We sell training equipment to schools, labs and small packing shops from a catalogue. Customers ask for a bench-top four-axis palletizing arm that works like the large ones.

1. It carries 1 kg at 540 mm from its turning axis, keeps the load level without help from the program, and withstands 30 N down at the tool.
2. At 400 mm from that axis it picks from the bench and stacks 300 mm high.
3. The three main axes reach 360°/s and the tool 500°/s. The arm turns at least 280° about its base, and the tool at least 280°.
4. It returns to a taught point within 0.2 mm.
5. It runs from our 24 V, 400 W mains unit. Its emergency stop is category 1 to IEC 60204-1, and the arm must not sink when power fails.
6. Our bench plates have four M8 threads on a 222 mm circle, 25° to each side of straight ahead and 65° to each side of straight behind. Our grippers have a 20 mm pilot bore, four M4 threads on a 42 mm circle and a slot for a 4 mm dowel at 21 mm radius.
7. It ships ready to lift small flat-topped cartons, using the customer's vacuum on 6 mm tube.
8. The fixed part, electronics included, covers at most 450 x 250 mm of bench; the stop station and air connection may stand apart. Mass is at most 16 kg.
9. Carton dust must not harm it, and nobody greases it. A technician adjusts the drives and changes a motor with the base still bolted down.
10. We plan 1,000 a year, at a factory cost under €1,800.

We have a general machine shop, a paint line, sheet-metal work and an assembly hall. Local suppliers do castings, forgings, plastics, rubber, extrusions, gears, springs, heat treatment and circuit boards.

**Design reasoning**

**Keeping the weight off the arm**

The load must stay level by itself, so I use parallel linkages. The upper arm is 220 mm long and the forearm 240. The shoulder sits 30 ahead of the waist axis and 245 above the bench, and the tool hangs 65 ahead of the wrist. Two levelling parallelograms, joined by a triangular plate at the elbow, hold the wrist upright. A fifth motor for wrist pitch would need the program's help, and it adds cost and mass at the far end.

The forearm could have its motor at the elbow. A 57 mm stepper with brake weighs 1.16 kg, which costs the shoulder 1.16 x 9.81 x 0.22 = 2.5 N m before it lifts anything. Instead a 65 mm crank on the shoulder axis drives the forearm's 65 mm tail through a rod, and the motor stays in the turret.

The shoulder then feels everything beyond the elbow as if it hung at the elbow. I estimate 1.8 kg of forearm, rods, wrist and tool. With the payload that is 2.8 x 9.81 x 0.22 = 6.0 N m, and the arm's own weight brings it to about 6.7. The crank carries about 2.1 kg at 240 mm, 4.9 N m, and about 5.4 with the forearm. When the tool takes 30 N in place of the payload's 10, the two rise to about 11.1 and 10.2 N m.

The linkage has a price. When crank and rod come into line the parallelogram folds, so the controller keeps upper arm and forearm between 27° and 154° apart. At 154° the crank's 16 N m peak puts 16 / 0.065 / sin 26° = 560 N into the rod, and I size the pivots for that.

The limit costs reach too. At 154° the two links span sqrt(220² + 240² + 2 x 220 x 240 x cos 26°) = 448 mm, not 460. With the tool 50 ahead of the wrist the arm would stop at 528, so the bracket holds it 65 ahead: 448 + 30 + 65 = 543 mm. That puts up to 30% more load on the levelling rods. The tool's 30 N and about 10 N of wrist and tool turn the bracket with 40 x 0.065 = 2.6 N m. Near the ends of travel the rods pull on arms of only 22 mm, which makes 2.6 / 0.022 = 118 N. Their 8 mm journals and bearings are the size that takes the drive rod's 560.

**Torque at a price**

Strain-wave gears on servos would be compact, but three of them do not fit an €1,800 arm. I take closed-loop steppers and toothed belts, which have little backlash. One belt stage will not do: 11 to 1 from a 16-tooth pulley needs about 177 teeth, a wheel of 169 mm. On the shoulder axis, 8 mm below the turret's roof, it would stand about 77 mm out of it. So each drive has two stages.

- Waist: 80/18 x 44/14 = 14.0
- Shoulder: 84/16 x 38/18 = 11.1
- Forearm: 84/20 x 38/18 = 8.9

The arm motors give 1.9 N m at stall. On the shoulder's 16-tooth pulley that pulls 1.9 / 0.00764 = 249 N, of 260 allowed, and on its 18-tooth pinion 696 N of 700. That is why its second belt is 25 wide and the forearm's only 20 (557 N of 560). These margins are thin, but they apply to a stalled motor. The waist's 1.4 N m motor would pull 559 N in its second belt, rated 560. But only 5.3 pinion teeth mesh there, and the usual factor of 0.8 for five leaves 448 N. Its driver must be limited to the joint's 15 N m peak, or 428 N. Shoulder and forearm are rated 15 and 12 N m against the 11.1 and 10.2 above. The 1.3 N m brakes hold 14.4 and 11.5 N m through the gearing. Gravity does not turn the waist, so it has no brake.

The tool has a 42 mm stepper of 0.4 N m and a 10 to 1 planetary reducer, which carries the tool hub on its own bearings.

**A turret that opens**

The upper arm is a yoke that straddles the turret. A bar on one side would twist under the load. All the torque enters through the left leg: 20 N m on six M4 screws at 19 mm radius is 175 N each, which their clamping friction holds. The right hub idles and slides 1 mm in its bearing, so the yoke passes over it.

Each arm countershaft sits in an eccentric cartridge. A 5 mm bar through a slot in the side plate turns it to tension the output belt, and the motor then slides to tension the first belt. The waist's cartridge slides under a jack screw. The right side is split. Its upper rear part is a plate that comes away with the crank's motor, and the shoulder's motor leaves through the gap.

**Cables through the middle**

The turret rides on a sealed crossed-roller ring, 55 x 120 x 15. A hollow post stands through it, bolted to the base, and the waist's belt walks round the pulley at its top. Four cables, one per axis, make one slack turn inside the base and rise through a 24 mm acetal liner in the post. With about 0.6 m free, 160° of turn twists them some 270° a metre, so I specify torsion-rated cable for 360°. Slip rings would cost more and the range does not need them. The wrist's cable continues through the hood into the hollow arm.

The controller and four drivers lie in a box behind the base. A separate cabinet would take bench space and more cable. The turret's tail swings over the box at 58.5 mm, so the lid drops to 53 there.

Each axis has a vane that covers half its range before an inductive sensor, so it always knows which way home lies. Buffers end the three main ranges.

**What a thousand a year pays for**

Base, upper arm and forearm are hollow or curved, so they are sand-cast in A356 and bored. A thousand a year is thin for die-casting tools of this size, and billet would mostly become chips. The turret's plates are flat, and 6061 on the mill keeps the bearing seats and motor slots true. The made pulleys are turned from toothed bar. The side and rear covers are ABS mouldings, with draft and 2.5 mm walls. The centre shell and box are 1.5 mm sheet, which needs no mould. Shafts are turned, in C45 where belts load them and in stainless at the open pivots. Motors, reducer, belts, bearings, small pulleys, sensors and the stop station are bought.

**Building it**

The box, its drivers and the axis cables go onto the base first, then the ring, turntable and post. The left frame is built up with the shoulder shaft and both output belts and screwed to the deck. The whole is lowered 8.5 mm off centre, so that the waist's large pulley passes the post's. Then come the right frame, shell, yoke, arm motors and their first belts, and last the forearm, wrist, rods and covers.

**Check against the brief**

- 540 mm: met. At the 154° limit the tool's axis reaches 543 mm.
- Level load: met by the linkage. 30 N at the tool: the drives hold it at rated torque, on my mass estimates, but the reducer's bearings, which carry it off centre, are to be tested.
- Stacking at 400 mm: met. The cups reach from the bench to about 419 mm.
- Speeds: to be tested. Stepper torque holds only to about half speed, so what is left at 530 to 840 motor rpm has to be set against the load.
- Turning: the waist has 320°, met. The tool axis has 330°, but with the supplied cup plate its air fitting would meet the forearm, so the controller allows 195°. Missed as shipped, met with a bare flange. The fitting must lie flat on the cup plate, below the forearm; the tube's path over 280° has to be worked out and tried in every pose.
- 0.2 mm: to be tested. One encoder count at the waist is 0.06 mm at 540 mm.
- Supply: met. The rails draw at most 10 + 1 + 1.5 = 12.5 A, or 300 W.
- Stop: to be tested. I estimate 0.52 s to halt the waist at full speed and reach, and the relays drop after 0.75 s. That estimate assumes rated torque throughout and must be redone with the motor's torque curve.
- Power failure: met by the brakes on shoulder and forearm: 14.4 and 11.5 N m against 6.7 and 5.4. The waist coasts against its braking resistor and buffer.
- Bench and gripper faces: met, with a 222 mm bolt circle, 20 mm pilot, four M4 on 42 mm and a 4 mm dowel at 21.
- Cartons: three 30 mm cups hold 127 N at 0.6 bar of vacuum; 1 kg in a full-speed swing asks 52. As set, they need a top of about 100 x 75 mm. How much air cardboard lets through is to be tested.
- Bench space: 390 x 223 mm, met. Mass: 13.2 kg, met.
- Grease: not shown yet. The waist ring is bought sealed, but the ball bearings are listed by size only. They must be ordered sealed, and the reducer greased for life. Dust: to be tested, because the electronics box has open vents and the hood open slots for the crank and the wrist's cable. The vents need filters and the slots brushes.
- Service: missed until the arm can be propped. The base stays bolted down, though not all of the work is quick. Adjustment needs only the covers off. Both arm motors come out on the bench. Their brakes go with them, and a slackened belt frees the arm too, so it could drop on the technician's hands. A service prop that holds upper arm and forearm wherever they stopped must be supplied, and tried with both motors out and the arm at its highest, lowest and farthest. The waist's motor is held by loose nuts under the deck, so the turret must be lifted off its turntable, which is slow. An arm's output belt needs the yoke and right frame off.
- Cost: not costed; quotes and labour must be totalled before release. Steppers, belts, sand castings and sheet metal serve it.

**Still open**

The model that follows lacks these, and each holds up its release:

- the lower air fitting and its tube
- the prop for service
- the waist's current limit, the bearings' seals, the reducer's grease and the dust guards

design.py (build123d, millimetres) builds the pieces and their assembly, and ends with product, the parts list, where each made piece names the folder of its shop programs. Its other words: bodies: what moves as one, the first standing still; joins: how the copies of a body hold; joints: a tree, each at 0 in the pose drawn; loops: pins that close a linkage; couples: gears, screws, belts and cables; cables: drawn only; order: each copy with the way it comes from, and how far; show: about six seconds of the product at work; stands: false if it is held, hung or bolted down; mounted: what a wall, door or bench holds; yearly: how many are made in a year; spec: the ratings, loads, sizes and flows of such a product; drives: what moves each axis; tools: tool points with their payload. Part 1 of 4:

FILE: design.py
"""Four-axis parallel-linkage palletizing arm: 1 kg at 540 mm, belt-driven by closed-loop steppers."""
import functools
import math

from build123d import *


# ---- Linkage. Points of the arm's plane are (x, z); the arm reaches toward -x and its left side is -y.
SHOULDER = (-30, 245)
UPPER_ARM, FOREARM, TAIL = 220, 240, 65
REAR_LINK, FRONT_LINK = (61, 34), (-55, 45)  # short sides of the two levelling parallelograms
TOOL_AHEAD = 65
WAIST_ANGLE, LEAN, DROP = 5, 38.5, 34.5  # turret on base; upper arm from upright; forearm below level

# ---- Fits and standard sizes
PLAY, PRESS, LEAD_IN, DRAFT = 0.02, 0.02, 0.5, 1.5
PITCH = {3: 0.5, 4: 0.7, 5: 0.8, 6: 1, 8: 1.25}
CLEARANCE = {3: 3.4, 4: 4.5, 5: 5.5, 8: 9}
CAP_HEAD = {3: 5.5, 4: 7, 5: 8.5, 6: 10, 8: 13}
COUNTERBORE = {3: 6.5, 4: 8, 5: 9.5}
BEARINGS = {"698": (8, 11.5, 19, 6), "6900": (10, 13.8, 22, 6), "6000": (10, 15.1, 26, 8), "6804": (20, 23.8, 32, 7)}  # bore, inner ring, outside, width
DOWEL, END_THREAD, SEAT_PRESS, FLANGE_PRESS, POST_PLAY = 5, 11, 0.01, 0.16, 0.1
DOWEL_FLOAT, DOWEL_MOUTH = 1, 0.3  # the length that a dowel has to spare in its slot, and its lead-in

# ---- Base
FOOT_R, BASE_R, BASE_TOP, COLLAR_R, COLLAR_TOP = 102, 91, 51, 69, 57
BASE_WALL, WEB_UNDER, WEB_TOP, TOP_STOCK = 6, 31, 40, 1.5
LUG_CIRCLE, LUG_R, LUG_TOP, LUG_ANGLES = 111, 11, 8, (65, 155, 205, 295)  # for the bench's own M8 bolts
NECK_END, NECK_HALF, NECK_STOCK = 110, 62, 3.5
RING_BORE, RING_SPLIT, RING_D, RING_H, RING_INNER_PCD, RING_OUTER_PCD = 55, 86, 120, 15, 65, 105  # crossed-roller ring RU85
RING_SEAT = COLLAR_TOP - RING_H
STOP_R, STOP_SINK, STOP_BOSS = 78, 1.5, 8  # the screw head that ends the waist's swing
STOP_LUG, STOP_PAD = (10, 6, 6.5), (70.5, 86, 6)  # the lug under the turntable (radial, wide, high) and the buffer round it (radii, thickness)
POST_D, POST_BORE, POST_FOOT, POST_PCD = 48, 28, 38, 38
LINER_BORE, LINER_COLLAR, LINER_GRIP, LINER_PRESS = 24, (44, 1.5), 15, 0.08
HARNESS_Z, HARNESS_D, LANE = 17, 24, 4  # the four axis cables run two by two, each LANE off their middle
COIL, COIL_BENDS, COIL_EXIT = (71, 57), (28, 25, 25), -45  # their slack turn: its radius at start and end; the bends into it, out of it and up the post; where it leaves
FLOOR_R, FLOOR_TONGUE, FLOOR_TOP, FLOOR_CIRCLE, FLOOR_RIB = 89, (100, 50), 4, 85, 5  # the sheet on which it lies

# ---- Belt drives: GT pulleys as (pitch, teeth)
MOTOR_PULLEY, LARGE_PULLEY, PINION, POST_PULLEY = (3, 18), (3, 80), (5, 14), (5, 44)  # the waist's
SHOULDER_MOTOR_PULLEY, CRANK_MOTOR_PULLEY, CUP_PULLEY, ARM_PINION, ARM_PULLEY = (3, 16), (3, 20), (3, 84), (5, 18), (5, 38)
GT = {3: (0.38, 1.14, 0.85, 0.25, 2.3, 1.26), 5: (0.57, 1.93, 1.44, 0.42, 3.9, 1.88)}  # pitch line above the tips; a groove's depth, floor radius, tip radius and mouth; the belt's back
SHORT_CENTRES, CRANK_CENTRES, LONG_CENTRES, ARM_CENTRES, POST_CENTRES = 63.5, 64.6, 120.1, 101.2, 65.6  # belts 288-3GT, 300-3GT, 399-3GT, 345-5GT, 285-5GT
FIRST_BAND, SECOND_BAND = (9.3, 20.3), (-38, -17)  # the teeth of each stage, outward from a plate's inner face
ARM_FIRST_BAND, SHOULDER_SECOND_BAND, OUTSET = (9, 23), (-38, -12), 4.5  # the wider belts; an arm's bearings stand further out to make room for them
BELT_FLANGE = (48, 63, 1)  # pressed on the inner side of each arm pulley: bore, outside, thickness
CARTRIDGE_D, CARTRIDGE_BODY, CARTRIDGE_BACK = 33, 33, -15
ECCENTRIC, CARTRIDGE_EARS, CARTRIDGE_SWING = 2.5, 25, 35  # an arm's cartridge turns on its pilot, and takes up 1.4 either way
CARTRIDGE_TAIL, TOMMY_HOLE, TOMMY_SLOT = 43, 5.5, 6  # it is turned by a 5 mm bar, put through the frame into its tail
SLIDE_PILOT, SLIDE_TAIL, SLIDE_SIDES, SLIDE_SCREWS, SLIDE_DOWEL, JACK = 28, 81, (-17, 6.5), [(48, -10), (54, 0.5)], (67, 0), 15  # the waist's cartridge, from its shaft
TAKE_UP = 3  # the travel of the waist's cartridge and of each motor
COUNTER_FLANGE, COUNTER_PCD, COUNTER_END, KEY_WINDOW, PULLEY_RECESS = (26, 13.5), 18, 17.3, 14, 66  # the flange is (diameter, face)
PINION_KEYWAY, SHOULDER_KEYWAY, PINION_KEY = (3, 3.2, -45, -16), (6, 6.5, 6.5, 31.5), 20  # width, floor from the axis, from, to
MOTOR_SIDE, MOTOR_HOLES, MOTOR_PILOT, MOTOR_SHAFT, MOTOR_FLAT = 56.4, 47.14, 38.1, 8, 3.5  # NEMA 23
WAIST_MOTOR, WAIST_MOTOR_FLANGE, ARM_MOTOR, BRAKE_LENGTH, ENCODER_LENGTH, SOCKET, PLUG_BODY = 54, 5, 65, 14.5, 12, 6, 9
SLOT_DEPTH, HEAD_SLOT, NUT_SLOT = 4.2, (TAKE_UP, 8), (TAKE_UP + 3, 7.2)  # behind a motor's screws: length and width
WAIST_BELT_ANGLE, WAIST_MOTOR_ANGLE, ARM_BELT_ANGLE, SHOULDER_MOTOR_ANGLE, CRANK_MOTOR_ANGLE = -22, 37, -80, 38, 14.5
SLIDE_ANGLE = WAIST_MOTOR_ANGLE - 90  # square to the first belt, which so keeps its tension

WAIST_RANGE, LEAN_RANGE, DROP_RANGE, OVERRUN = 160, (-42, 85), (-20, 100), 2
BACK_OVERRUN = 1  # leaning back, the shoulder meets its buffer sooner, so that the yoke halts short of the anchor
HOME_LEAN, HOME_DROP, VANE_SPARE, SENSOR_GAP, SENSOR_HOLE = 20, 45, 4, 0.5, 14
WAIST_VANE, SHOULDER_VANE, CRANK_VANE, WAIST_SENSOR = 32, 27, 31.5, 205  # radii; the angle of the waist's sensor on the deck
BUFFER_D, BUFFER_H, SHOULDER_BUFFER, FRONT_BUFFER, CRANK_BUFFER = 14, 8, 25, 209, 31.5  # from the shoulder's axis

# ---- Turret
TRAY_UNDER, TRAY_FLOOR, TRAY_TOP, PLATE = 58.5, 64, 78, 8
DECK_TOP = TRAY_TOP + PLATE
TRAY_FRONT, TRAY_REAR, TRAY_HALF, TRAY_TAIL_HALF, TRAY_BULGE = -55, 150, 61, 53, 44
DECK_SCREWS = [(-49.5, 0)] + [(x, side * y) for x, y in ((17, 56), (144, 42)) for side in (-1, 1)]
DECK_DOWELS = [(-49, 30), (144, 0)]
POST_PASS, TURRET_SHIFT = 71, 8.5  # the turret goes down off centre, so that its large pulley passes the post's
DECK_PILLAR, DECK_CLIP, CLIP_PILLAR, FRAME_CLIP, CLIP_REACH, AXIS_CABLE = 35, (52, 23.5), 45, (17.5, 135.5), 8.5, 7
LOOP_PILLAR, LOOP_CLIP, WRIST_CABLE = 40, (-6.5, 171), 6  # where the wrist cable's slack loop begins
FRAME_IN = 44
FRAME_OUT, FRAME_MID = FRAME_IN + PLATE, FRAME_IN + PLATE / 2
FRAME_SCREWS, FRAME_DOWELS, CABLE_WINDOW = (-40, 28, 110), (-20, 98), (62, 109)  # of the left frame
FRAME_BLOCK, FRAME_BLOCKS, BLOCK_PITCH = (26, 10, 16), (-40, 66), 16  # two blocks on the deck carry the right frame
MOTOR_BAY, BAY_LAP, BAY_SCREWS, BAY_PLAY = (18.5, 130), (118, 3), [(50, 124), (110, 124)], 0.1  # the motor plate's corner; its lap's foot and thickness
PLUG_WINDOW, BAY_JOG = (2, 146, 181, 236), 4  # in front of that plate: its front edge; its foot, the end of its slope and its top, over which the plate stands back
SPACERS = [(36, 198), (95, 172), (-60.5, 99), (-54.5, 175)]
SKIRT, ROOF, HOOD_R, NOSE, CREASE, BACK = 90, 253, 34, -71, (-60, 217), 112.5
SHELL, SHELL_HALF, HOOD_HALF, FRONT_SCREWS, ROOF_SCREW = 1.5, 53.5, 51.5, (121, 186), 88
COVER_IN, COVER_OUT, PANEL_OUT, COVER_WALL = 54, 66, 78, 2.5
COVER_ROOT = COVER_WALL / 2  # the radius where two moulded walls meet
COVER_SCREWS = [(-48, 211), (19, 243), (75, 246), (-48, 102)]
COVER_BROW = 22  # where a side cover's slope meets its top, clear of the yoke's ear with the shoulder's buffer squeezed
DIAGONAL, COVER_REAR = 87, 110  # the seam of green and black runs along z = x + DIAGONAL
TAIL_END, TAIL_SLOPE, REAR_SIDE_SCREW, REAR_SCREWS, REAR_PILLAR = 149, (137, 165), (121, 100), (180, 215), 10
ANCHOR_FOOT, ANCHOR_LAP, ANCHOR_SCREWS, ANCHOR_SENSOR = (25, 45, 226), 3, [(35, 232), (35, 244)], (10, 258)

# ---- Shoulder, as distances from the middle plane
LEG_IN, LEG_OUT, HUB_R, HUB_PCD, HUB_PIN, HUB_SINK = 57, 66, 27, 38, 14, 3
FLANGE_IN, FLANGE_D, SHAFT_END, SPACER, HUB_FLOAT, PIN_THREAD = 52.5, 48, 43, 7, 1, 8
PIN_FOOT, PIN_TOP = FRAME_OUT - 1, LEG_OUT - 0.5
STACK_END = FRAME_OUT - 2 * SPACER
WAVE_SPRING, CIRCLIP = 1.5, (19, 1.2)  # the spring as fitted; the groove and the thickness of DIN 471 for a 20 shaft
CIRCLIP_GROOVE = (CIRCLIP[0], -STACK_END - WAVE_SPRING - CIRCLIP[1], 0.1 - STACK_END - WAVE_SPRING)  # diameter, from, to
PULLEY_HUB, PULLEY_SET_SCREWS, PULLEY_SET_Z = 17, (40, 280), 37.5
CRANK_IN, CRANK_T, CRANK_PCD, CRANK_PILOT, CRANK_WIDTH, CRANK_PIN_FLATS = 36, 7, 38, BEARINGS["6804"][2], 14, 9
TARGET = (34.5, -23)  # sensor target in the leg's ear: along the arm, and to its rear

# ---- Arms. Rows: place along the link, then its extent across the parting plane and square to it.
TRUNK_ROWS = [(4, -65.7, 65.7, -14, 26), (32, -65.7, 65.7, -14, 22), (46, -59, 59, -14, 20), (66, -39, 39, -14, 17.5), (88, -21, 21, -14, 16), (112, -14.5, 14.5, -14, 15), (150, -13, 13, -13.5, 14), (186, -13, 13, -13.5, 13)]
FORK_ROWS = [(172, -11, 11, -11, 11), (177, -18, 18, -16, 13.8), (184, -24, 24, -18, 14.5), (196, -26.6, 26.6, -17, 14.5), (220, -26.6, 26.6, -12, 12)]
CROTCH, CROTCH_ARCH, FORK_ROOT, FORK_IN, FORK_OUT, FORK_R, ARM_BORE = 44, 9, 186, 18, 27, 14, 14
ROOT_RELIEF, CHEEK_BORE, ARM_OUTLET = (-4, 32), 14, (146, 34, 12)  # where the root slopes away from the forearm's tail, and how far; the cable's outlet (place, length, height)
ARM_GRIP = (54, 62, 72)  # the bush that holds the wrist's cable in that bore: its mouth, its throat and its end
FOREARM_ROWS = [(-243, -8, 10, -12, 12), (-228, -10, 15.5, -13, 13), (-200, -6, 21, -14, 14), (-160, -1, 27.5, -15, 15), (-120, 3, 33, -16, 16), (-80, 5, 36, -16, 16), (-40, 7, 38, -16, 16),
                (0, 4, 37, -16, 16), (25, 2, 28, -18, 12), (48, -4, 17, -22, 5), (66, -9, 9, -24, 3)]
WINDOWS = [((-204, 7.5), 29, 11, 8), ((-144, 15), 43, 12, 7), ((-41, 23), 43, 12, 3)]  # centre, length, height, slope
FOREARM_WALL, FOREARM_HOLLOW = 4, (-226, -12)
ELBOW_HALF, ELBOW_R, TIP_HALF, TIP_R, TAIL_BOSS, TAIL_R = 17, 16, 23, 11, (-27, -6), 12
ROD_T, ROD_W, EYE_R = 7, 12, 11.7
PIN_SHANK, PIN_COLLAR, CAP_D, CAP_T, PIVOT_THREAD = 10, 1.5, 11.4, 1, 9
LINK_OUT, LINK_T, LINK_FRONT_BOSS, LINK_HUB = 52, 6, 12, 14  # the elbow plate
SHIM = 2

# ---- Wrist and tool, from the wrist pivot
CHEEK_IN, CHEEK_OUT, WRIST_UNDER, WRIST_FLOOR, WRIST_FRONT, WRIST_REAR = 24, 31, -33, -26, -86.5, -20
WRIST_MOTOR_SIDE, WRIST_MOTOR_HOLES, WRIST_MOTOR_PILOT, WRIST_MOTOR_LENGTH, WRIST_ENCODER = 42, 31, 22, 34, 22  # NEMA 17
REDUCER_D, REDUCER_FLANGE, REDUCER_RING, REDUCER_LENGTH = 35, 7, 25, 37
TOOL_FACE, TOOL_HUB, TOOL_FLANGE, TOOL_PCD, TOOL_PILOT, TOOL_T = -96, (24, 24), (56, 10), 42, 20, 4
TOOL_RANGE, TOOL_VANE, TOOL_VANE_TOP, TOOL_SET_SCREW = 165, 32, 12, 17  # the vane covers one half of the range, like the others
TOOL_SENSOR, TOOL_BARREL = 29, 70  # the sensor's distance from the tool's axis, and its length
REDUCER_SHOULDER, REDUCER_SHAFT, TOOL_KEYWAY, TOOL_END, TOOL_DOWEL = 2, 20, (3, 2.2, 8, 22), 5.5, (4, (0, 21))
CUPS, CUP_D, CUP_BASE = [(-12, -80), (54, -76), (20, -36)], 30, (20, 10, 3)
BRANCH, TIE, AIR_INLET = (-42, -82, -12), 50, (208, -130)  # the tube's branch fitting, its tie along the front rod, and its start on the bench

# ---- Rear box, in the base's frame
BOX_END, BOX_HALF, BOX_TOP, BOX_STEP, SHEET = 250, 70, 62, 156, 1.5
BOX_SCREWS = [(y, z) for y in (-45, 45) for z in (22, 38)]
BOX_LIP, LID_SCREWS, LID_SCREW_Z = 15, (-45, 45), 10
BOARD_T, DRIVER, DRIVER_HOLES, DRIVER_Z = 1.6, (62, 48), (54, 40), 5
DRIVERS = [(x, y) for x in (149, 213) for y in (-42, 42)]
CONTROLLER, CONTROLLER_AT, BOARD_PILLAR, LID_PILLAR = (106, 132), (194, 0), 30, 45
BOX_LOW = DRIVER_Z + BOARD_T + LID_PILLAR + SHEET
INLET_Z, ANTENNA = 24, (-55, 51)
RESISTOR, RESISTOR_Z, RESISTOR_HOLES = (60, 18, 8), 39, (-26, 26)  # the braking resistor gives its heat to the base
STATION, STATION_AT, STATION_BUTTONS = (80, 50, 45), (200, 175), (-18, 22)  # the stop station


# ---- Geometry helpers
def polar(r, angle, at=(0, 0)):
    return at[0] + r * math.cos(math.radians(angle)), at[1] + r * math.sin(math.radians(angle))


def ring_of(d, count, start=0):
    return [polar(d / 2, start + 360 * k / count) for k in range(count)]


def square_of(side, other=None, at=(0, 0)):
    return [(at[0] + i * side / 2, at[1] + j * (other or side) / 2) for i in (-1, 1) for j in (-1, 1)]


def plus(p, q):
    return p[0] + q[0], p[1] + q[1]


def corners(points, closed=True):
    """The circles (x, y, r) that round the corners (x, y, r) of a polygon; r comes out negative where it turns right."""
    out = []
    for k, (x, y, r) in enumerate(points):
        if not r or not closed and k in (0, len(points) - 1):
            out.append((x, y, 0))
            continue
        here = Vector(x, y)
        a, b = (here - Vector(points[k - 1][:2])).normalized(), (Vector(points[(k + 1) % len(points)][:2]) - here).normalized()
        centre = here + (b - a).normalized() * (r / math.sqrt((1 + a.dot(b)) / 2))
        out.append((centre.X, centre.Y, math.copysign(r, a.cross(b).Z)))
    return out


def runs(circles, closed=True, grow=0):
    """The straight runs (start, end, heading) of a cord laid round the circles, moved to its right by grow."""
    out = []
    for a, b in zip(circles, circles[1:] + circles[:1] * closed):
        heading = math.degrees(math.atan2(b[1] - a[1], b[0] - a[0]) - math.asin((b[2] - a[2]) / math.dist(a[:2], b[:2])))
        out.append((polar(a[2] + grow, heading - 90, a), polar(b[2] + grow, heading - 90, b), heading))
    return out


def cord(circles, closed=True, grow=0):
    straight, edges = runs(circles, closed, grow), []
    for k, (start, end, heading) in enumerate(straight):
        edges.append(Edge.make_line(start, end))
        following = straight[(k + 1) % len(straight)][0]
        if (closed or k < len(straight) - 1) and math.dist(end, following) > 1e-6:
            edges.append(Edge.make_tangent_arc(end, polar(1, heading), following))
    return edges


def outline(circles, grow=0):
    """The face inside a cord laid anticlockwise round the circles."""
    return Face(Wire(cord(circles, grow=grow)))


def rounded(*points, grow=0):
    return outline(corners([(*p, 0)[:3] for p in points]), grow)


def bent_strip(circles, thickness):
    """The section of a bent sheet: the cord is one of its faces, and the metal lies to the right of it."""
    one, other = runs(circles, False), runs(circles, False, thickness)
    ends = [Edge.make_line(one[0][0], other[0][0]), Edge.make_line(one[-1][1], other[-1][1])]
    return Face(Wire(cord(circles, False) + cord(circles, False, thickness) + ends))


def half_section(*points):
    """A turned piece's section from corners (r, z) or (r, z, chamfer)."""
    out = []
    for k, p in enumerate(points):
        here = Vector(p[0], 0, p[1])
        beside = [Vector(q[0], 0, q[1]) for q in (points[k - 1], points[(k + 1) % len(points)])]
        out += [here + (q - here).normalized() * p[2] for q in beside] if len(p) > 2 else [here]
    return Face(Wire.make_polygon(out))


def tube_section(bore, d, z0, z1, edge=0.3):
    inside = [(bore / 2, z1, edge), (bore / 2, z0, edge)] if bore else [(0, z1), (0, z0)]
    return half_section((d / 2, z0, edge), (d / 2, z1, edge), *inside)


def hole(*steps, mouth=0):
    """A stepped hole down from z = 0; each step is (diameter, depth), and mouth its lead-in."""
    points, top = [(0, 0), (steps[0][0] / 2 + mouth, 0)], mouth
    for d, depth in steps:
        points += [(d / 2, -top), (d / 2, -depth)]
        top = depth
    points = [p for k, p in enumerate(points) if k == 0 or p != points[k - 1]]
    return Solid.revolve(half_section(*points, (0, -top)), 360, Axis.Z)


def tapped(d, depth):
    """A blind thread; the tap drill goes three pitches further."""
    return hole((d, depth), (round(d - PITCH[d], 1), depth + 3 * PITCH[d]))


def counterbored(d, depth, sink=None):
    return hole((COUNTERBORE[d], sink or d + 0.2), (CLEARANCE[d], depth))


def countersunk(d, depth):
    return hole((CLEARANCE[d], depth), mouth=(2.24 * d - CLEARANCE[d]) / 2)


def seat_d(bearing):
    """A seat to M7: it grips the outer ring and leaves the bearing its play."""
    return BEARINGS[bearing][2] - SEAT_PRESS


def seat(bearing, depth):
    """A bearing's seat, and behind it a shoulder that touches the outer ring only."""
    _, _, d, width = BEARINGS[bearing]
    return hole((seat_d(bearing), width), (d - 3, depth), mouth=LEAD_IN)


def sink(tool, points, z=0, up=1):
    """Cuts the tool at each point of the face at z, which looks up or down."""
    with Locations(*[Pos(x, y, z) * Rot(0 if up > 0 else 180, 0, 0) for x, y in points]):
        add(tool, mode=Mode.SUBTRACT)


def sink_along(tool, places):
    """Cuts the tool at each (point, way that the face looks)."""
    with Locations(*[Location(Plane(point, z_dir=out)) for point, out in places]):
        add(tool, mode=Mode.SUBTRACT)


def slot(at, length, width, angle=0):
    """A slot whose ends' centres lie length apart."""
    return outline([(*polar(way * length / 2, angle, at), width / 2) for way in (-1, 1)])


def dowel_slot(at, toward, d):
    """For the second of two locators: close across, and long toward the first, so that their distance may stray."""
    return slot(at, DOWEL_FLOAT, d + PLAY, math.degrees(math.atan2(toward[1] - at[1], toward[0] - at[0])))


def arc_slot(at, r, angle, swing, width):
    """A slot along a circle, so many degrees to each side of the angle."""
    middle = Edge.make_three_point_arc(*[polar(r, angle + k * swing, at) for k in (-1, 0, 1)])
    return Face(Wire([middle]).offset_2d(width / 2))


def sector(r, start, end):
    arc = Edge.make_three_point_arc(*[polar(r, angle) for angle in (start, (start + end) / 2, end)])
    return Face(Wire([Edge.make_line((0, 0), arc @ 0), arc, Edge.make_line(arc @ 1, (0, 0))]))


def vane(hub, r, start, end, root):
    """A round hub with a sector on it; a cutter of radius root leaves the two corners."""
    shape = Face(Wire.make_circle(hub)).fuse(sector(r, start, end)).face()
    return shape.fillet_2d(root, [v for v in shape.vertices() if any(math.dist((v.X, v.Y), polar(hub, a)) < 0.01 for a in (start, end))])


def level(z, face):
    return face.moved(Pos(0, 0, z))


def drafted(circles, z0, z1, angle=DRAFT, grow=0):
    """A prism from z0 to z1 that narrows by its draft."""
    shrink = abs(z1 - z0) * math.tan(math.radians(angle))
    return Solid.make_loft([level(z, outline(circles, g)).outer_wire() for z, g in ((z0, grow), (z1, grow - shrink))], True)


def row_at(rows, x):
    """The row at x, on curves that pass through the given rows and never overshoot them."""
    rates = [[(v - u) / (b[0] - a[0]) for u, v in zip(a, b)] for a, b in zip(rows, rows[1:])]
    slopes = [rates[0], *([2 * p * q / (p + q) if p * q > 0 else 0 for p, q in zip(a, b)] for a, b in zip(rates, rates[1:])), rates[-1]]
    k = min(max(i for i, row in enumerate(rows) if row[0] <= x + 1e-6), len(rows) - 2)
    h = rows[k + 1][0] - rows[k][0]
    t = (x - rows[k][0]) / h
    return [(1 + 2 * t) * (1 - t) ** 2 * a + t * (1 - t) ** 2 * h * p + t * t * (3 - 2 * t) * b + t * t * (t - 1) * h * q for a, b, p, q in zip(rows[k], rows[k + 1], slopes[k], slopes[k + 1])]


def flowing(rows, radius, count, wall=0, span=None):
    """A cast body along X through rows (x, y0, y1, z0, z1), with round edges and draft from z = 0; with wall, the room inside it."""
    (first, last), lean, wires = span or (rows[0][0], rows[-1][0]), math.tan(math.radians(DRAFT)), []
    for k in range(count):
        x, y0, y1, z0, z1 = row_at(rows, first + (last - first) * k / (count - 1))
        y0, y1, z0, z1 = y0 + wall, y1 - wall, z0 + wall, z1 - wall
        low, high = (min(radius - wall, 0.42 * (y1 - y0), 0.8 * abs(z)) for z in (z0, z1))
        section = rounded((y1, 0), (y1 - lean * z1, z1, high), (y0 + lean * z1, z1, high), (y0, 0), (y0 - lean * z0, z0, low), (y1 + lean * z0, z0, low))
        wires.append(Plane.YZ.offset(x) * section.outer_wire())
    return Solid.make_loft(wires)


def tip_r(pulley):
    pitch, teeth = pulley
    return pitch * teeth / (2 * math.pi) - GT[pitch][0]


def toothed(pulley):
    """A pulley's section: each groove has a round floor, flanks that flare, and rounded tips."""
    (_, depth, floor, edge, mouth, _), tip, circles = GT[pulley[0]], tip_r(pulley), []
    half = math.degrees(mouth / 2 / (tip - edge))
    for k in range(pulley[1]):
        angle = 360 * (k + 0.5) / pulley[1]
        circles += [(*polar(tip - edge, angle - half), edge), (*polar(tip - depth + floor, angle), -floor), (*polar(tip - edge, angle + half), edge)]
    return outline(circles)


def teeth(pulley, z0, z1):
    extrude(level(z0, toothed(pulley)), z1 - z0, dir=(0, 0, 1))


def touch(half_width, r):
    return math.degrees(math.asin((half_width + BUFFER_D / 2) / r))


# ---- Places that follow from the sizes
ELBOW = polar(UPPER_ARM, 90 + LEAN, SHOULDER)
WRIST = polar(FOREARM, 180 + DROP, ELBOW)
CRANK_PIN, TAIL_PIN = polar(TAIL, DROP, SHOULDER), polar(TAIL, DROP, ELBOW)
ANCHOR_PIN, REAR_PIN = plus(SHOULDER, REAR_LINK), plus(ELBOW, REAR_LINK)
FRONT_PIN, WRIST_PIN = plus(ELBOW, FRONT_LINK), plus(WRIST, FRONT_LINK)
TOOL_X = WRIST[0] - TOOL_AHEAD
WAIST_COUNTER = polar(POST_CENTRES, WAIST_BELT_ANGLE)
WAIST_MOTOR_AT = polar(SHORT_CENTRES, WAIST_MOTOR_ANGLE, WAIST_COUNTER)
ARM_COUNTER = polar(ARM_CENTRES, ARM_BELT_ANGLE, SHOULDER)
SHOULDER_MOTOR_AT = polar(LONG_CENTRES, SHOULDER_MOTOR_ANGLE, ARM_COUNTER)
CRANK_MOTOR_AT = polar(CRANK_CENTRES, CRANK_MOTOR_ANGLE, ARM_COUNTER)
EAR_ANGLE = ARM_BELT_ANGLE + 90
ARM_PILOT = polar(-ECCENTRIC, EAR_ANGLE, ARM_COUNTER)
# The shoulder's vane lies between two buffers; the crank meets one buffer with its arm, and with its vane from the other side
SHOULDER_SENSOR = FRONT_BUFFER + touch(0, SHOULDER_BUFFER) + HOME_LEAN - LEAN_RANGE[0] + BACK_OVERRUN
SHOULDER_VANE_SPAN = (SHOULDER_SENSOR - 90 - HOME_LEAN, SHOULDER_SENSOR - 90 - LEAN_RANGE[0] + OVERRUN + VANE_SPARE)
REAR_BUFFER = SHOULDER_VANE_SPAN[1] + 90 + LEAN_RANGE[1] + OVERRUN + touch(0, SHOULDER_BUFFER)
CRANK_STOP = 360 + DROP_RANGE[0] - OVERRUN - touch(CRANK_WIDTH / 2, CRANK_BUFFER)
CRANK_SENSOR = CRANK_STOP - touch(0, CRANK_BUFFER) - DROP_RANGE[1] - OVERRUN + HOME_DROP
CRANK_VANE_SPAN = (CRANK_SENSOR - DROP_RANGE[1] - OVERRUN - VANE_SPARE, CRANK_SENSOR - HOME_DROP)
BUFFERS = {1: [polar(SHOULDER_BUFFER, a, SHOULDER) for a in (FRONT_BUFFER, REAR_BUFFER)], -1: [polar(CRANK_BUFFER, CRANK_STOP, SHOULDER)]}  # left frame, right frame
SENSORS = {up: polar(r + SENSOR_GAP + SENSOR_HOLE, a, SHOULDER) for up, r, a in ((1, SHOULDER_VANE, SHOULDER_SENSOR), (-1, CRANK_VANE, CRANK_SENSOR))}
DECK_SENSOR = polar(WAIST_VANE + SENSOR_GAP + SENSOR_HOLE, WAIST_SENSOR)
POST_BAND = (DECK_TOP - SECOND_BAND[1], DECK_TOP - SECOND_BAND[0])
SHOULDER_BAND, CRANK_BAND = ([FRAME_IN + z for z in band] for band in (SHOULDER_SECOND_BAND, SECOND_BAND))
FLOOR_SCREWS = [polar(FLOOR_CIRCLE, angle) for angle in LUG_ANGLES]
BLOCK_Y, BLOCK_SCREWS = FRAME_IN - FRAME_BLOCK[1] / 2, [(x, DECK_TOP + FRAME_BLOCK[2] / 2) for x in FRAME_BLOCKS]
FRAME_FEET = [(x, -FRAME_MID) for x in FRAME_SCREWS] + [(x + k * BLOCK_PITCH / 2, BLOCK_Y) for x in FRAME_BLOCKS for k in (-1, 1)]
LEFT_DOWELS, RIGHT_DOWEL = [(x, -FRAME_MID) for x in FRAME_DOWELS], (FRAME_DOWELS[0], FRAME_MID)
FRONT_SLOPE = math.degrees(math.atan2(CREASE[0] - NOSE, CREASE[1] - SKIRT))
FRONT_WAY = (-math.cos(math.radians(FRONT_SLOPE)), 0, math.sin(math.radians(FRONT_SLOPE)))


def front_x(z):
    return NOSE + (z - SKIRT) * math.tan(math.radians(FRONT_SLOPE))


# ---- Base and waist
@functools.cache
def base_shapes():
    """The base as cast: its outside, and the room under it."""
    with BuildPart() as body:
        top, collar, rim = BASE_TOP + TOP_STOCK, COLLAR_R + TOP_STOCK, COLLAR_TOP + TOP_STOCK
        outside = rounded((0, 0), (FOOT_R, 0), (FOOT_R - 0.5, 5, 2), (FOOT_R - 5, 9, 5), (BASE_R, top, 5), (collar + 0.5, top, 3), (collar, rim, 1), (0, rim))
        revolve(Plane.XZ * outside, Axis.Z)
        end, half = NECK_END + NECK_STOCK, NECK_HALF + 2
        add(drafted(corners([(40, -half, 6), (end, -half, 6), (end, half, 6), (40, half, 6)]), 0, BASE_TOP - 1, 2))
        for angle in LUG_ANGLES:
            add(drafted([(*polar(FOOT_R - 14, angle), LUG_R + 7), (*polar(LUG_CIRCLE, angle), LUG_R)], 0, LUG_TOP + 1.5, 3))
    with BuildPart() as room:
        inside = rounded((0, 0), (FOOT_R - 4 - BASE_WALL, 0), (BASE_R + 1 - BASE_WALL, BASE_TOP - 8, 4), (COLLAR_R + 1, BASE_TOP - 8, 4), (COLLAR_R - 1, WEB_UNDER, 4), (0, WEB_UNDER))
        revolve(Plane.XZ * inside, Axis.Z)
        end, half = NECK_END - 7, NECK_HALF - BASE_WALL
        add(drafted(corners([(74, -half, 4), (end, -half, 4), (end, half, 4), (74, half, 4)]), 0, BASE_TOP - 8.5, 2))
        add(drafted([(-FOOT_R, 0, STOP_BOSS), (1 - COLLAR_R + STOP_BOSS, 0, STOP_BOSS)], BASE_TOP, WEB_UNDER + 2, 3, 1), mode=Mode.SUBTRACT)
        for at, angle in zip(FLOOR_SCREWS, LUG_ANGLES):
            add(drafted([(*at, FLOOR_RIB), (*polar(FOOT_R, angle), FLOOR_RIB)], 0, BASE_TOP, -DRAFT), mode=Mode.SUBTRACT)
    return body.part, room.part


def make_base():
    """Its top and its collar are milled with the bearing's seat, so the turntable's lug clears them on every casting."""
    with BuildPart() as base:
        add(base_shapes()[0])
        add(base_shapes()[1], mode=Mode.SUBTRACT)
        split(bisect_by=Plane.YZ.offset(NECK_END), keep=Keep.BOTTOM)
        above = half_section((0, COLLAR_TOP), (COLLAR_R, COLLAR_TOP, LEAD_IN), (COLLAR_R, BASE_TOP), (FOOT_R, BASE_TOP), (FOOT_R, COLLAR_TOP + 5), (0, COLLAR_TOP + 5))
        revolve(above, Axis.Z, mode=Mode.SUBTRACT)
        sink(hole((RING_D, RING_H), (RING_SPLIT + 6, COLLAR_TOP - WEB_TOP), (POST_D, COLLAR_TOP - POST_FOOT), (POST_BORE, COLLAR_TOP), mouth=LEAD_IN), [(0, 0)], COLLAR_TOP)
        sink(hole((5, RING_SEAT - WEB_UNDER)), ring_of(RING_OUTER_PCD, 8, 22.5), RING_SEAT)
        sink(counterbored(5, 8, 1), ring_of(POST_PCD, 4, 45), WEB_UNDER, -1)
        sink(hole((16, 1.5), (CLEARANCE[8], LUG_TOP + 1.5)), [polar(LUG_CIRCLE, a) for a in LUG_ANGLES], LUG_TOP + 1.5)
        sink(hole((14, STOP_SINK + 2), (8, BASE_TOP - WEB_UNDER)), [(-STOP_R, 0)], BASE_TOP + 2)
        sink_along(hole((4, 12)), [((NECK_END, y, z), (1, 0, 0)) for y, z in BOX_SCREWS])
        sink_along(hole((3, 12)), [((NECK_END, y, RESISTOR_Z), (1, 0, 0)) for y in RESISTOR_HOLES])
        sink_along(hole((HARNESS_D, 10)), [((NECK_END, 0, HARNESS_Z), (1, 0, 0))])
        sink(hole((16, FLOOR_TOP)), FLOOR_SCREWS, 0, -1)
        sink(tapped(3, 8), FLOOR_SCREWS, FLOOR_TOP, -1)
    return base.part


def make_base_floor():
    """Shuts the slack turn of the cables into the base, clear of the bench; z = 0 is its upper face."""
    end, half = FLOOR_TONGUE
    with BuildPart() as floor:
        with BuildSketch():
            Circle(FLOOR_R)
            add(rounded((0, -half), (end, -half, 5), (end, half, 5), (0, half)))
        extrude(amount=-SHEET)
        sink(hole((CLEARANCE[3], SHEET)), FLOOR_SCREWS)
    return floor.part


def make_waist_post():
    """Hollow, bolted to the base; the waist's belt walks round the pulley at its top."""
    with BuildPart() as post:
        r, (low, top) = (POST_D - POST_PLAY) / 2, POST_BAND
        revolve(half_section((0, POST_FOOT), (r, POST_FOOT, LEAD_IN), (r, low), (0, low)), Axis.Z)
        teeth(POST_PULLEY, low, top)
        extrude(level(DECK_TOP, vane(r + 0.5, WAIST_VANE, WAIST_SENSOR - WAIST_RANGE - 2 * VANE_SPARE, WAIST_SENSOR, 7.5)), low - DECK_TOP, dir=(0, 0, 1))
        sink(hole((POST_BORE, top - POST_FOOT), mouth=3), [(0, 0)], top)
        sink(hole((POST_BORE, 2), mouth=1), [(0, 0)], POST_FOOT, -1)
        sink(tapped(5, 12), ring_of(POST_PCD, 4, 45), POST_FOOT, -1)
    return post.part


def make_post_liner():
    """Pressed into the post from above: the cables turn against it, and its collar keeps them off the post's top."""
    (collar, thick), top, bore, foot = LINER_COLLAR, POST_BAND[1], LINER_BORE / 2, WEB_UNDER - 2
    loose, tight = POST_BORE / 2 - 0.2, (POST_BORE + LINER_PRESS) / 2
    with BuildPart() as liner:
        revolve(half_section((bore, foot, 1), (loose, foot, 0.3), (loose, top - LINER_GRIP - 1), (tight, top - LINER_GRIP), (tight, top - 2.8), (tight + 2.8, top), (collar / 2, top), (collar / 2, top + thick, LEAD_IN),
                             (bore + 3.5, top + thick), (bore + 1.3, top - 0.5), (bore, top - 4)), Axis.Z)
    return liner.part


def stop_lug():
    deep, wide, _ = STOP_LUG
    return rounded(*[(*square_of(deep, wide, (STOP_R, 0))[k], 0.5) for k in (0, 2, 3, 1)])


def make_turret_stop():
    """One rubber buffer for both ends of the swing. It is slipped over the lug, the base under it keeps it there, and its ends cup the stop's head."""
    (inner, outer, thick), reach = STOP_PAD, 180 - WAIST_RANGE - OVERRUN
    with BuildPart() as pad:
        with BuildSketch():
            add(sector(outer, 2.5 - reach, reach - 2.5))
            Circle(inner, mode=Mode.SUBTRACT)
            with Locations(polar(STOP_R, -reach), polar(STOP_R, reach)):
                Circle(CAP_HEAD[8] / 2, mode=Mode.SUBTRACT)
            add(stop_lug(), mode=Mode.SUBTRACT)
        extrude(amount=-thick)
    return pad.part


def tray_outline():
    side = [(TRAY_FRONT, TRAY_HALF, 4), (75, TRAY_HALF, 30), (100, TRAY_TAIL_HALF, 30), (TRAY_REAR, TRAY_TAIL_HALF, 6)]
    right = corners([(x, -y, r) for x, y, r in side] + side[::-1])
    blend = (WAIST_COUNTER[0] - 34, -TRAY_HALF - 30, -30)
    return [right[0], blend, (*WAIST_COUNTER, TRAY_BULGE), (WAIST_COUNTER[0] + 47, -TRAY_TAIL_HALF - 30, -30), *right[3:]]


def make_turntable():
    """A tray on the waist bearing's inner ring; the waist's first belt runs in it."""
    with BuildPart() as tray:
        extrude(level(TRAY_UNDER, outline(tray_outline())), TRAY_TOP - TRAY_UNDER)
        high = STOP_LUG[2]
        extrude(level(TRAY_UNDER, stop_lug()), -high)
        revolve(half_section((0, TRAY_UNDER - high), ((RING_BORE - PLAY) / 2, TRAY_UNDER - high, LEAD_IN), ((RING_BORE - PLAY) / 2, COLLAR_TOP), (RING_SPLIT / 2 - 1, COLLAR_TOP), (RING_SPLIT / 2 - 1, TRAY_UNDER), (0, TRAY_UNDER)), Axis.Z)
        well = [(-31, -39, 12), (WAIST_COUNTER[0] - 38, -63, -12), (*WAIST_COUNTER, TRAY_BULGE - 3), (WAIST_COUNTER[0] + 47, -58, -12), (125, -34, 12), (125, 34, 12), (60, 39, 12), (-31, 39, 12)]
        extrude(level(TRAY_FLOOR, outline(well)), TRAY_TOP - TRAY_FLOOR, mode=Mode.SUBTRACT)
        sink(hole((POST_D + 2, 12)), [(0, 0)], TRAY_FLOOR)
        sink(countersunk(5, 7), ring_of(RING_INNER_PCD, 8, 22.5), TRAY_FLOOR)
        sink(tapped(4, 11), DECK_SCREWS, TRAY_TOP)
        sink(hole((DOWEL, 8), mouth=0.3), DECK_DOWELS, TRAY_TOP)
    return tray.part


def ear_places(at=(0, 0), angle=0):
    return [polar(k * CARTRIDGE_EARS, angle, at) for k in (-1, 1)]


def cut_motor_mount(motor, angle, recess, outer, up):
    """Slots in which a motor slides to tension its belt; the face at z = outer looks up or down."""
    screws = [(p, *size, depth) for p in square_of(MOTOR_HOLES, at=motor) for size, depth in (((TAKE_UP, CLEARANCE[4]), PLATE), (recess, SLOT_DEPTH))]
    for at, travel, width, depth in [(motor, TAKE_UP, MOTOR_PILOT + 0.1, PLATE), *screws]:
        extrude(level(outer, slot(at, travel, width, angle)), depth, dir=(0, 0, -up), mode=Mode.SUBTRACT)


def make_deck():
    with BuildPart() as deck:
        extrude(outline(tray_outline()), PLATE)
        extrude(slot(polar(-TURRET_SHIFT / 2, WAIST_BELT_ANGLE), TURRET_SHIFT, POST_PASS, WAIST_BELT_ANGLE), PLATE, mode=Mode.SUBTRACT)
        extrude(slot(WAIST_COUNTER, TAKE_UP, SLIDE_PILOT + 0.1, SLIDE_ANGLE), PLATE, mode=Mode.SUBTRACT)
        sink(hole((5, PLATE)), [plus(WAIST_COUNTER, p) for p in SLIDE_SCREWS], PLATE)
        sink(hole((DOWEL - PRESS, PLATE)), [plus(WAIST_COUNTER, SLIDE_DOWEL), RIGHT_DOWEL], PLATE)
        cut_motor_mount(WAIST_MOTOR_AT, WAIST_MOTOR_ANGLE, NUT_SLOT, 0, -1)
        sink(counterbored(4, PLATE), DECK_SCREWS, PLATE)
        sink(counterbored(4, PLATE), FRAME_FEET, 0, -1)
        for fixed, floating in (DECK_DOWELS, LEFT_DOWELS):
            sink(hole((DOWEL, PLATE), mouth=DOWEL_MOUTH), [fixed], 0, -1)
            extrude(dowel_slot(floating, fixed, DOWEL), PLATE, mode=Mode.SUBTRACT)
            chamfer(deck.edges(Select.LAST).group_by(Axis.Z)[0], DOWEL_MOUTH)
        sink(hole((3, PLATE)), [DECK_SENSOR, DECK_CLIP], 0, -1)
    return deck.part


# ---- Turret frames: X and Y are the arm's x and z
# Tapped holes and dowel holes in their edges, as (size, depth, point, way that the edge looks)
FOOT_HOLES = [("M4", 14, (x, DECK_TOP), (0, -1)) for x in FRAME_SCREWS] + [("dowel", 8, (x, DECK_TOP), (0, -1)) for x in FRAME_DOWELS]
FRONT_HOLES = [("M3", 8, (front_x(z) + SHELL / math.cos(math.radians(FRONT_SLOPE)), z), FRONT_WAY[::2]) for z in FRONT_SCREWS]
REAR_HOLES = [("M3", 8, (ROOF_SCREW, ROOF - SHELL), (0, 1))] + [("M3", 8, (BACK, z), (1, 0)) for z in REAR_SCREWS]


def anchor_lap():
    x0, x1, foot = ANCHOR_FOOT
    return rounded((x0, foot, 3.5), (x1, foot, 3.5), (x1, ROOF + 3), (x0, ROOF + 3), grow=0.05)


def side_wall(up, edge_holes):
    """What both sides of the turret have; the inner face is z = 0 and the outer face looks up (left) or down (right)."""
    own, angle, other = (SHOULDER_MOTOR_AT, SHOULDER_MOTOR_ANGLE, CRANK_MOTOR_AT) if up > 0 else (CRANK_MOTOR_AT, CRANK_MOTOR_ANGLE, SHOULDER_MOTOR_AT)
    outer, inner, top, hood = up * PLATE, SHELL / math.cos(math.radians(FRONT_SLOPE)), ROOF - SHELL, HOOD_R - SHELL - 0.3
    with BuildPart() as plate:
        body = corners([(front_x(210) + inner, 210, 0), (front_x(94) + inner, 94, 3), (TRAY_FRONT + 2, DECK_TOP, 3), (132, DECK_TOP, 2), (132, 138, 6), (BACK, 158, 8), (BACK, top, 2), (0, top, 0)])
        blend = (SHOULDER[0] + math.sqrt((hood + 8) ** 2 - (top + 8 - SHOULDER[1]) ** 2) + 0.1, top + 8, -8)
        extrude(outline(body[:-1] + [blend, (*SHOULDER, hood), (CREASE[0] - 5.5, CREASE[1], -8)]), PLATE, dir=(0, 0, up))
        sink(seat("6804", PLATE), [SHOULDER], outer, up)
        cut_motor_mount(own, angle, HEAD_SLOT, outer, up)
        sink(hole((CARTRIDGE_D, PLATE)), [ARM_PILOT], outer, up)
        for r, angle, width in ((CARTRIDGE_EARS, 0, CLEARANCE[4]), (CARTRIDGE_EARS, 180, CLEARANCE[4]), (CARTRIDGE_TAIL, 180, TOMMY_SLOT)):
            extrude(arc_slot(ARM_PILOT, r, EAR_ANGLE + angle, CARTRIDGE_SWING, width), PLATE, dir=(0, 0, up), mode=Mode.SUBTRACT)
        sink(counterbored(5, PLATE), BUFFERS[up], outer, up)
        sink(hole((38, PLATE)), [other], outer, up)
        sink(counterbored(4, PLATE), SPACERS, outer, up)
        sink(hole((3, PLATE)), COVER_SCREWS + [REAR_SIDE_SCREW, SENSORS[up]], outer, up)
        for size, depth, point, way in edge_holes:
            sink_along(hole((DOWEL, depth)) if size == "dowel" else tapped(int(size[1]), depth), [((*point, outer / 2), (*way, 0))])
    return plate.part


def make_left_frame():
    with BuildPart() as frame:
        add(side_wall(1, FOOT_HOLES + FRONT_HOLES + REAR_HOLES))
        extrude(slot(CABLE_WINDOW, 42, 22), PLATE, dir=(0, 0, 1), mode=Mode.SUBTRACT)
        extrude(level(PLATE, anchor_lap()), -ANCHOR_LAP, mode=Mode.SUBTRACT)
        sink(hole((4, PLATE)), ANCHOR_SCREWS, PLATE)
        sink(hole((3, PLATE)), [FRAME_CLIP, LOOP_CLIP], PLATE)
    return frame.part


def bay(foot, grow=0):
    x, top = MOTOR_BAY[0], PLUG_WINDOW[3]
    return rounded((x, foot, 6.5), (TAIL_END, foot), (TAIL_END, ROOF + 10), (x + BAY_JOG, ROOF + 10), (x + BAY_JOG, top - 10, 8), (x, top - 18, 8), grow=grow)


def bay_room(grow=0):
    """The part of the right side that the motor plate takes, with its lap."""
    foot, thick = BAY_LAP
    with BuildPart() as room:
        extrude(bay(MOTOR_BAY[1], grow), PLATE, dir=(0, 0, -1))
        extrude(level(-PLATE, bay(foot, grow)), thick, dir=(0, 0, 1))
    return room.part


def dowel_notch():
    return slot((RIGHT_DOWEL[0], DECK_TOP + 3), 9, DOWEL + PLAY, 90)


def make_right_frame():
    """Stands on the deck against two blocks, and a notch in its foot takes a dowel: it is screwed from outside and draws off sideways."""
    (front, foot, knee, top), x = PLUG_WINDOW, MOTOR_BAY[0] - BAY_PLAY
    with BuildPart() as frame:
        add(side_wall(-1, FRONT_HOLES))
        add(bay_room(BAY_PLAY), mode=Mode.SUBTRACT)
        for opening in (rounded((x, foot), (x + 2 * BAY_JOG, foot), (x + 2 * BAY_JOG, top), (front, top, 8), (front, knee, 8)), dowel_notch()):
            extrude(opening, PLATE, dir=(0, 0, -1), mode=Mode.SUBTRACT)
        sink(counterbored(5, PLATE), BLOCK_SCREWS, -PLATE, -1)
        sink(hole((4, PLATE)), BAY_SCREWS)
    return frame.part


def make_motor_plate():
    """Comes off with the crank's motor, and the shoulder's motor is then drawn out through its bay."""
    with BuildPart() as plate:
        add(side_wall(-1, REAR_HOLES))
        add(bay_room(), mode=Mode.INTERSECT)
        sink(hole((CLEARANCE[4], PLATE)), BAY_SCREWS)
    return plate.part


def make_frame_block():
    length, width, height = FRAME_BLOCK
    with BuildPart() as foot:
        Box(length, width, height, align=(Align.CENTER, Align.CENTER, Align.MIN))
        sink(hole((4, height)), [(k * BLOCK_PITCH / 2, 0) for k in (-1, 1)], height)
        sink_along(hole((5, width)), [((0, width / 2, height / 2), (0, 1, 0))])
    return foot.part


def make_cross_spacer():
    with BuildPart() as spacer:
        revolve(tube_section(0, 12, 0, 2 * FRAME_IN, LEAD_IN), Axis.Z)
        sink(tapped(4, END_THREAD), [(0, 0)], 2 * FRAME_IN)
        sink(tapped(4, END_THREAD), [(0, 0)], 0, -1)
    return spacer.part


# ---- The three drives' countershafts: z = 0 is the inner face of the plate
def cut_counter_seats(outer, back, up):
    sink(seat("6900", PLATE - CARTRIDGE_BACK), [(0, 0)], outer, up)
    sink(seat("6000", 9), [(0, 0)], back, -up)

def make_cartridge():
    """Its pilot is off the shaft's axis. A bar in its tail, which reaches out past the cup pulley, turns it to tension the belt; two screws from outside clamp it."""
    back, top, pilot = CARTRIDGE_BACK + OUTSET, PLATE + OUTSET, (CARTRIDGE_D - 2 * PLAY) / 2
    with BuildPart() as cartridge:
        middle, tail, ears = (-ECCENTRIC / 2, 0, CARTRIDGE_D / 2 + 2), (-ECCENTRIC - CARTRIDGE_TAIL, 0), ear_places((-ECCENTRIC, 0))
        extrude(outline([(*tail, 5), middle, (*ears[1], 5), middle]), back)
        with Locations((-ECCENTRIC, 0)):
            add(Solid.revolve(half_section((0, 0), (pilot, 0), (pilot, top, LEAD_IN), (0, top)), 360, Axis.Z))
        cut_counter_seats(top, back, 1)
        sink(hole((4, -back)), ears)
        sink(hole((TOMMY_HOLE, -back)), [tail])
    return cartridge.part


JACK_AT = polar(JACK, SLIDE_ANGLE, SLIDE_DOWEL)


def make_waist_cartridge():
    """Slides on the deck, which is z = 0. A jack screw in its tail bears on a dowel, and both clamp screws lie clear behind the arm's motors."""
    (left, right), r = SLIDE_SIDES, CARTRIDGE_BODY / 2
    slant = math.tan(math.radians(SLIDE_ANGLE + 90))
    with BuildPart() as slide:
        tail = corners([(0, left, 0), (JACK_AT[0] + (left - JACK_AT[1]) / slant, left, 2), (SLIDE_TAIL, JACK_AT[1] + (SLIDE_TAIL - JACK_AT[0]) * slant, 2), (SLIDE_TAIL, right, 2), (0, right, 0)])
        extrude(outline([(0, 0, -left), *tail[1:4], (26, right + 10, -10)]), PLATE)
        revolve(half_section((0, -PLATE), (SLIDE_PILOT / 2, -PLATE, LEAD_IN), (SLIDE_PILOT / 2, 0), (r, 0), (r, -CARTRIDGE_BACK), (0, -CARTRIDGE_BACK)), Axis.Z)
        cut_counter_seats(-PLATE, -CARTRIDGE_BACK, -1)
        for at, width in [(p, CLEARANCE[5]) for p in SLIDE_SCREWS] + [(SLIDE_DOWEL, DOWEL + 0.1)]:
            extrude(slot(at, TAKE_UP, width, SLIDE_ANGLE), PLATE, mode=Mode.SUBTRACT)
        sink_along(hole((4, JACK)), [((*JACK_AT, PLATE / 2), (*polar(1, SLIDE_ANGLE), 0))])
    return slide.part


def cut_key_seat(width, floor, start, end):
    """For a parallel key to DIN 6885."""
    extrude(Plane.YZ.offset(floor) * slot((0, (start + end) / 2), end - start - width, width, 90), width, mode=Mode.SUBTRACT)


def countershaft(outset):
    """The large pulley is bolted to its flange; the end screw clamps pinion and both bearings against its shoulder."""
    with BuildPart() as shaft:
        journal, pilot, start, rim = (10 - PLAY / 2) / 2, (10 - PLAY) / 2, SECOND_BAND[0] + 0.2, COUNTER_FLANGE[0] / 2
        step, face, end = PLATE + outset, COUNTER_FLANGE[1] + outset, COUNTER_END + outset - 0.3
        revolve(half_section((0, start), (journal, start, LEAD_IN), (journal, step), (6.75, step), (6.75, step + 0.5), (rim, step + 0.5), (rim, face, LEAD_IN), (pilot, face), (pilot, end, LEAD_IN), (0, end)), Axis.Z)
        sink(tapped(4, END_THREAD), [(0, 0)], start, -1)
        sink(hole((4, face - step)), ring_of(COUNTER_PCD, 4, 45), face)
        cut_key_seat(*PINION_KEYWAY)
    return shaft.part


def make_countershaft():
    return countershaft(0)


def make_arm_countershaft():
    return countershaft(OUTSET)


def sleeve(bore, d, length):
    with BuildPart() as ring:
        revolve(tube_section(bore, d, 0, length, 0.2), Axis.Z)
    return ring.part


def make_counter_sleeve():
    return sleeve(10.1, 13.5, PLATE - CARTRIDGE_BACK - BEARINGS["6900"][3] - BEARINGS["6000"][3])


def keyway_reach(keyway):
    width, floor, _, _ = keyway
    return floor + width + 0.25


def cut_keyway(keyway, z0, z1):
    with Locations((0, 0, z0)):
        Box(keyway_reach(keyway), keyway[0], z1 - z0, align=(Align.MIN, Align.CENTER, Align.MIN), mode=Mode.SUBTRACT)


def web_pulley(wheel, band, outset, hollow):
    """A first stage's large wheel: its web is bolted to the countershaft's flange, which lies in a hollow of this diameter."""
    with BuildPart() as pulley:
        (low, top), face, web = band, COUNTER_FLANGE[1] + outset, COUNTER_END + outset
        teeth(wheel, low, top)
        sink(hole((PULLEY_RECESS, top - web)), [(0, 0)], top)
        sink(hole((hollow, face - low), (10, top - low)), [(0, 0)], low, -1)
        sink(hole((10, 1), mouth=0.3), [(0, 0)], face, -1)
        sink(hole((CLEARANCE[4], web - face)), ring_of(COUNTER_PCD, 4, 45), web)
        sink(hole((KEY_WINDOW, web - low)), ring_of(2 * CARTRIDGE_EARS, 8), web)
    return pulley.part


def make_large_pulley():
    return web_pulley(LARGE_PULLEY, FIRST_BAND, 0, COUNTER_FLANGE[0] + 1)


def make_cup_pulley():
    """Its rim reaches over the cartridge's pilot and screws; the hex key gets at those through its windows."""
    return web_pulley(CUP_PULLEY, ARM_FIRST_BAND, OUTSET, PULLEY_RECESS)


# ---- Shoulder: z runs to the left from the middle plane
def make_shoulder_shaft():
    """The left bearing locates it. A wave spring and a circlip close the stack on it, and the idle hub floats on its spigot."""
    with BuildPart() as shaft:
        r, spigot, (groove, start, end) = (20 - PLAY / 2) / 2, (HUB_PIN - PLAY) / 2, CIRCLIP_GROOVE
        revolve(half_section((0, -PIN_FOOT), (spigot, -PIN_FOOT, LEAD_IN), (spigot, -SHAFT_END), (r, -SHAFT_END, LEAD_IN), (r, start), (groove / 2, start), (groove / 2, end), (r, end),
                             (r, FRAME_OUT), (11.75, FRAME_OUT), (11.75, FLANGE_IN), (FLANGE_D / 2, FLANGE_IN), (FLANGE_D / 2, LEG_IN, LEAD_IN), (0, LEG_IN)), Axis.Z)
        sink(hole((HUB_PIN, LEG_IN - PIN_FOOT), mouth=LEAD_IN), [(0, 0)], LEG_IN)
        for side in (-1, 1):
            sink(tapped(4, PIN_THREAD), [(0, 0)], side * PIN_FOOT, side)
        sink(hole((4, LEG_IN - FLANGE_IN)), ring_of(HUB_PCD, 6), LEG_IN)
        cut_key_seat(*SHOULDER_KEYWAY)
    return shaft.part


def make_idle_hub():
    """It has no shoulder, and slides in its bearing: it is pushed in by its float while the yoke goes over it, and its screws then draw it out against the leg."""
    with BuildPart() as hub:
        r, end, flange = (20 - PLAY / 2) / 2, SHAFT_END + HUB_FLOAT, FRAME_OUT + HUB_FLOAT
        revolve(half_section((HUB_PIN / 2, end, LEAD_IN), (r, end, LEAD_IN), (r, flange), (FLANGE_D / 2, flange), (FLANGE_D / 2, LEG_IN, LEAD_IN), (HUB_PIN / 2, LEG_IN, LEAD_IN)), Axis.Z)
        sink(hole((4, LEG_IN - flange)), ring_of(HUB_PCD, 6), LEG_IN)
    return hub.part


def make_hub_pin():
    """Slides in by hand until it meets the shaft, and an M4 screw holds it there."""
    with BuildPart() as pin:
        revolve(tube_section(0, HUB_PIN - 1.5 * PLAY, PIN_FOOT, PIN_TOP, LEAD_IN), Axis.Z)
        sink(countersunk(4, PIN_TOP - PIN_FOOT), [(0, 0)], PIN_TOP)
    return pin.part


def make_shoulder_spacer():
    return sleeve(20.1, 23.5, SPACER)


def make_shoulder_pulley():
    """Keyed, and locked by two set screws; its vane serves the home sensor and meets the buffers."""
    with BuildPart() as pulley:
        (low, top), start, end, (step, _, flange) = SHOULDER_BAND, STACK_END - 41, FRAME_OUT - SPACER, BELT_FLANGE
        revolve(half_section((0, start), (15.3, start, LEAD_IN), (15.3, low - flange), ((step + FLANGE_PRESS) / 2, low - flange), ((step + FLANGE_PRESS) / 2, low), (11.75, low), (11.75, end), (0, end)), Axis.Z)
        teeth(ARM_PULLEY, low, top)
        extrude(level(end - 2, vane(PULLEY_HUB, SHOULDER_VANE, *SHOULDER_VANE_SPAN, 4.5)), end - 2 - top, dir=(0, 0, -1))
        sink(hole((20, end - start), mouth=LEAD_IN), [(0, 0)], end)
        sink(hole((20, 1), mouth=LEAD_IN), [(0, 0)], start, -1)
        cut_keyway(SHOULDER_KEYWAY, start, end)
        sink_along(hole((5, PULLEY_HUB - 5)), [((*polar(PULLEY_HUB, a), PULLEY_SET_Z), (*polar(1, a), 0)) for a in PULLEY_SET_SCREWS])
    return pulley.part


def make_crank_pulley():
    """Rides on two bearings; the outer one stands out by 2 and pilots the crank. z runs to the right."""
    with BuildPart() as pulley:
        (low, top), step, start = CRANK_BAND, BELT_FLANGE[0], CRANK_BAND[0] - BELT_FLANGE[2]
        revolve(half_section((0, start), ((step + FLANGE_PRESS) / 2, start), ((step + FLANGE_PRESS) / 2, low), (22, low), (22, CRANK_IN), (0, CRANK_IN)), Axis.Z)
        teeth(ARM_PULLEY, low, top)
        sink(hole((seat_d("6804"), STACK_END - 3 * SPACER - start), (CRANK_PILOT - 3, CRANK_IN - start), mouth=LEAD_IN), [(0, 0)], start, -1)
        sink(hole((seat_d("6804"), CRANK_IN - STACK_END + SPACER), mouth=LEAD_IN), [(0, 0)], CRANK_IN)
        sink(tapped(3, 11), ring_of(CRANK_PCD, 6, 30), CRANK_IN)
    return pulley.part


def make_crank():
    with BuildPart() as crank:
        with BuildSketch() as sketch:
            Circle(24)
            Rectangle(TAIL, CRANK_WIDTH, align=(Align.MIN, Align.CENTER))
            with Locations((TAIL, 0)):
                Circle(10)
            fillet([v for v in sketch.vertices() if abs(v.Y) > 1], 4.5)
            add(vane(24, CRANK_VANE, -CRANK_VANE_SPAN[1], -CRANK_VANE_SPAN[0], 4.5))
        extrude(amount=CRANK_T)
        sink(hole((CRANK_PILOT, STACK_END - CRANK_IN), (CRANK_PILOT - 3, CRANK_T), mouth=LEAD_IN), [(0, 0)], 0, -1)
        sink(countersunk(3, CRANK_T), ring_of(CRANK_PCD, 6, 30), CRANK_T)
        extrude(level(CRANK_T, slot((TAIL, 0), 8, CRANK_PIN_FLATS + 0.1)), -2, mode=Mode.SUBTRACT)
        sink(hole((8, CRANK_T)), [(TAIL, 0)], CRANK_T)
    return crank.part


def make_anchor():
    """Holds the rear levelling rod and the sensor of the shoulder's check mark; z = 0 is its outer face."""
    x0, x1, foot = ANCHOR_FOOT
    with BuildPart() as anchor:
        shape = [(x0 + 4, foot + 4, 4), (x1 - 4, foot + 4, 4), (x1 - 8, ROOF + 9, 8), (*ANCHOR_PIN, 8), (ANCHOR_SENSOR[0] + 6, ROOF + 17, -5), (*ANCHOR_SENSOR, 4.6), (x0 - 2.1, ROOF - 1.5, -2.1)]
        extrude(outline(shape), -LINK_T)
        with Locations((0, ROOF + 0.3, -ANCHOR_LAP)):
            Box(200, 100, LINK_T, align=(Align.CENTER, Align.MAX, Align.MAX), mode=Mode.SUBTRACT)
        sink(hole((CLEARANCE[4], LINK_T)), ANCHOR_SCREWS)
        sink(hole((5, LINK_T)), [ANCHOR_SENSOR])
        sink(hole((PIN_SHANK, LINK_T), mouth=0.3), [ANCHOR_PIN])
    return anchor.part
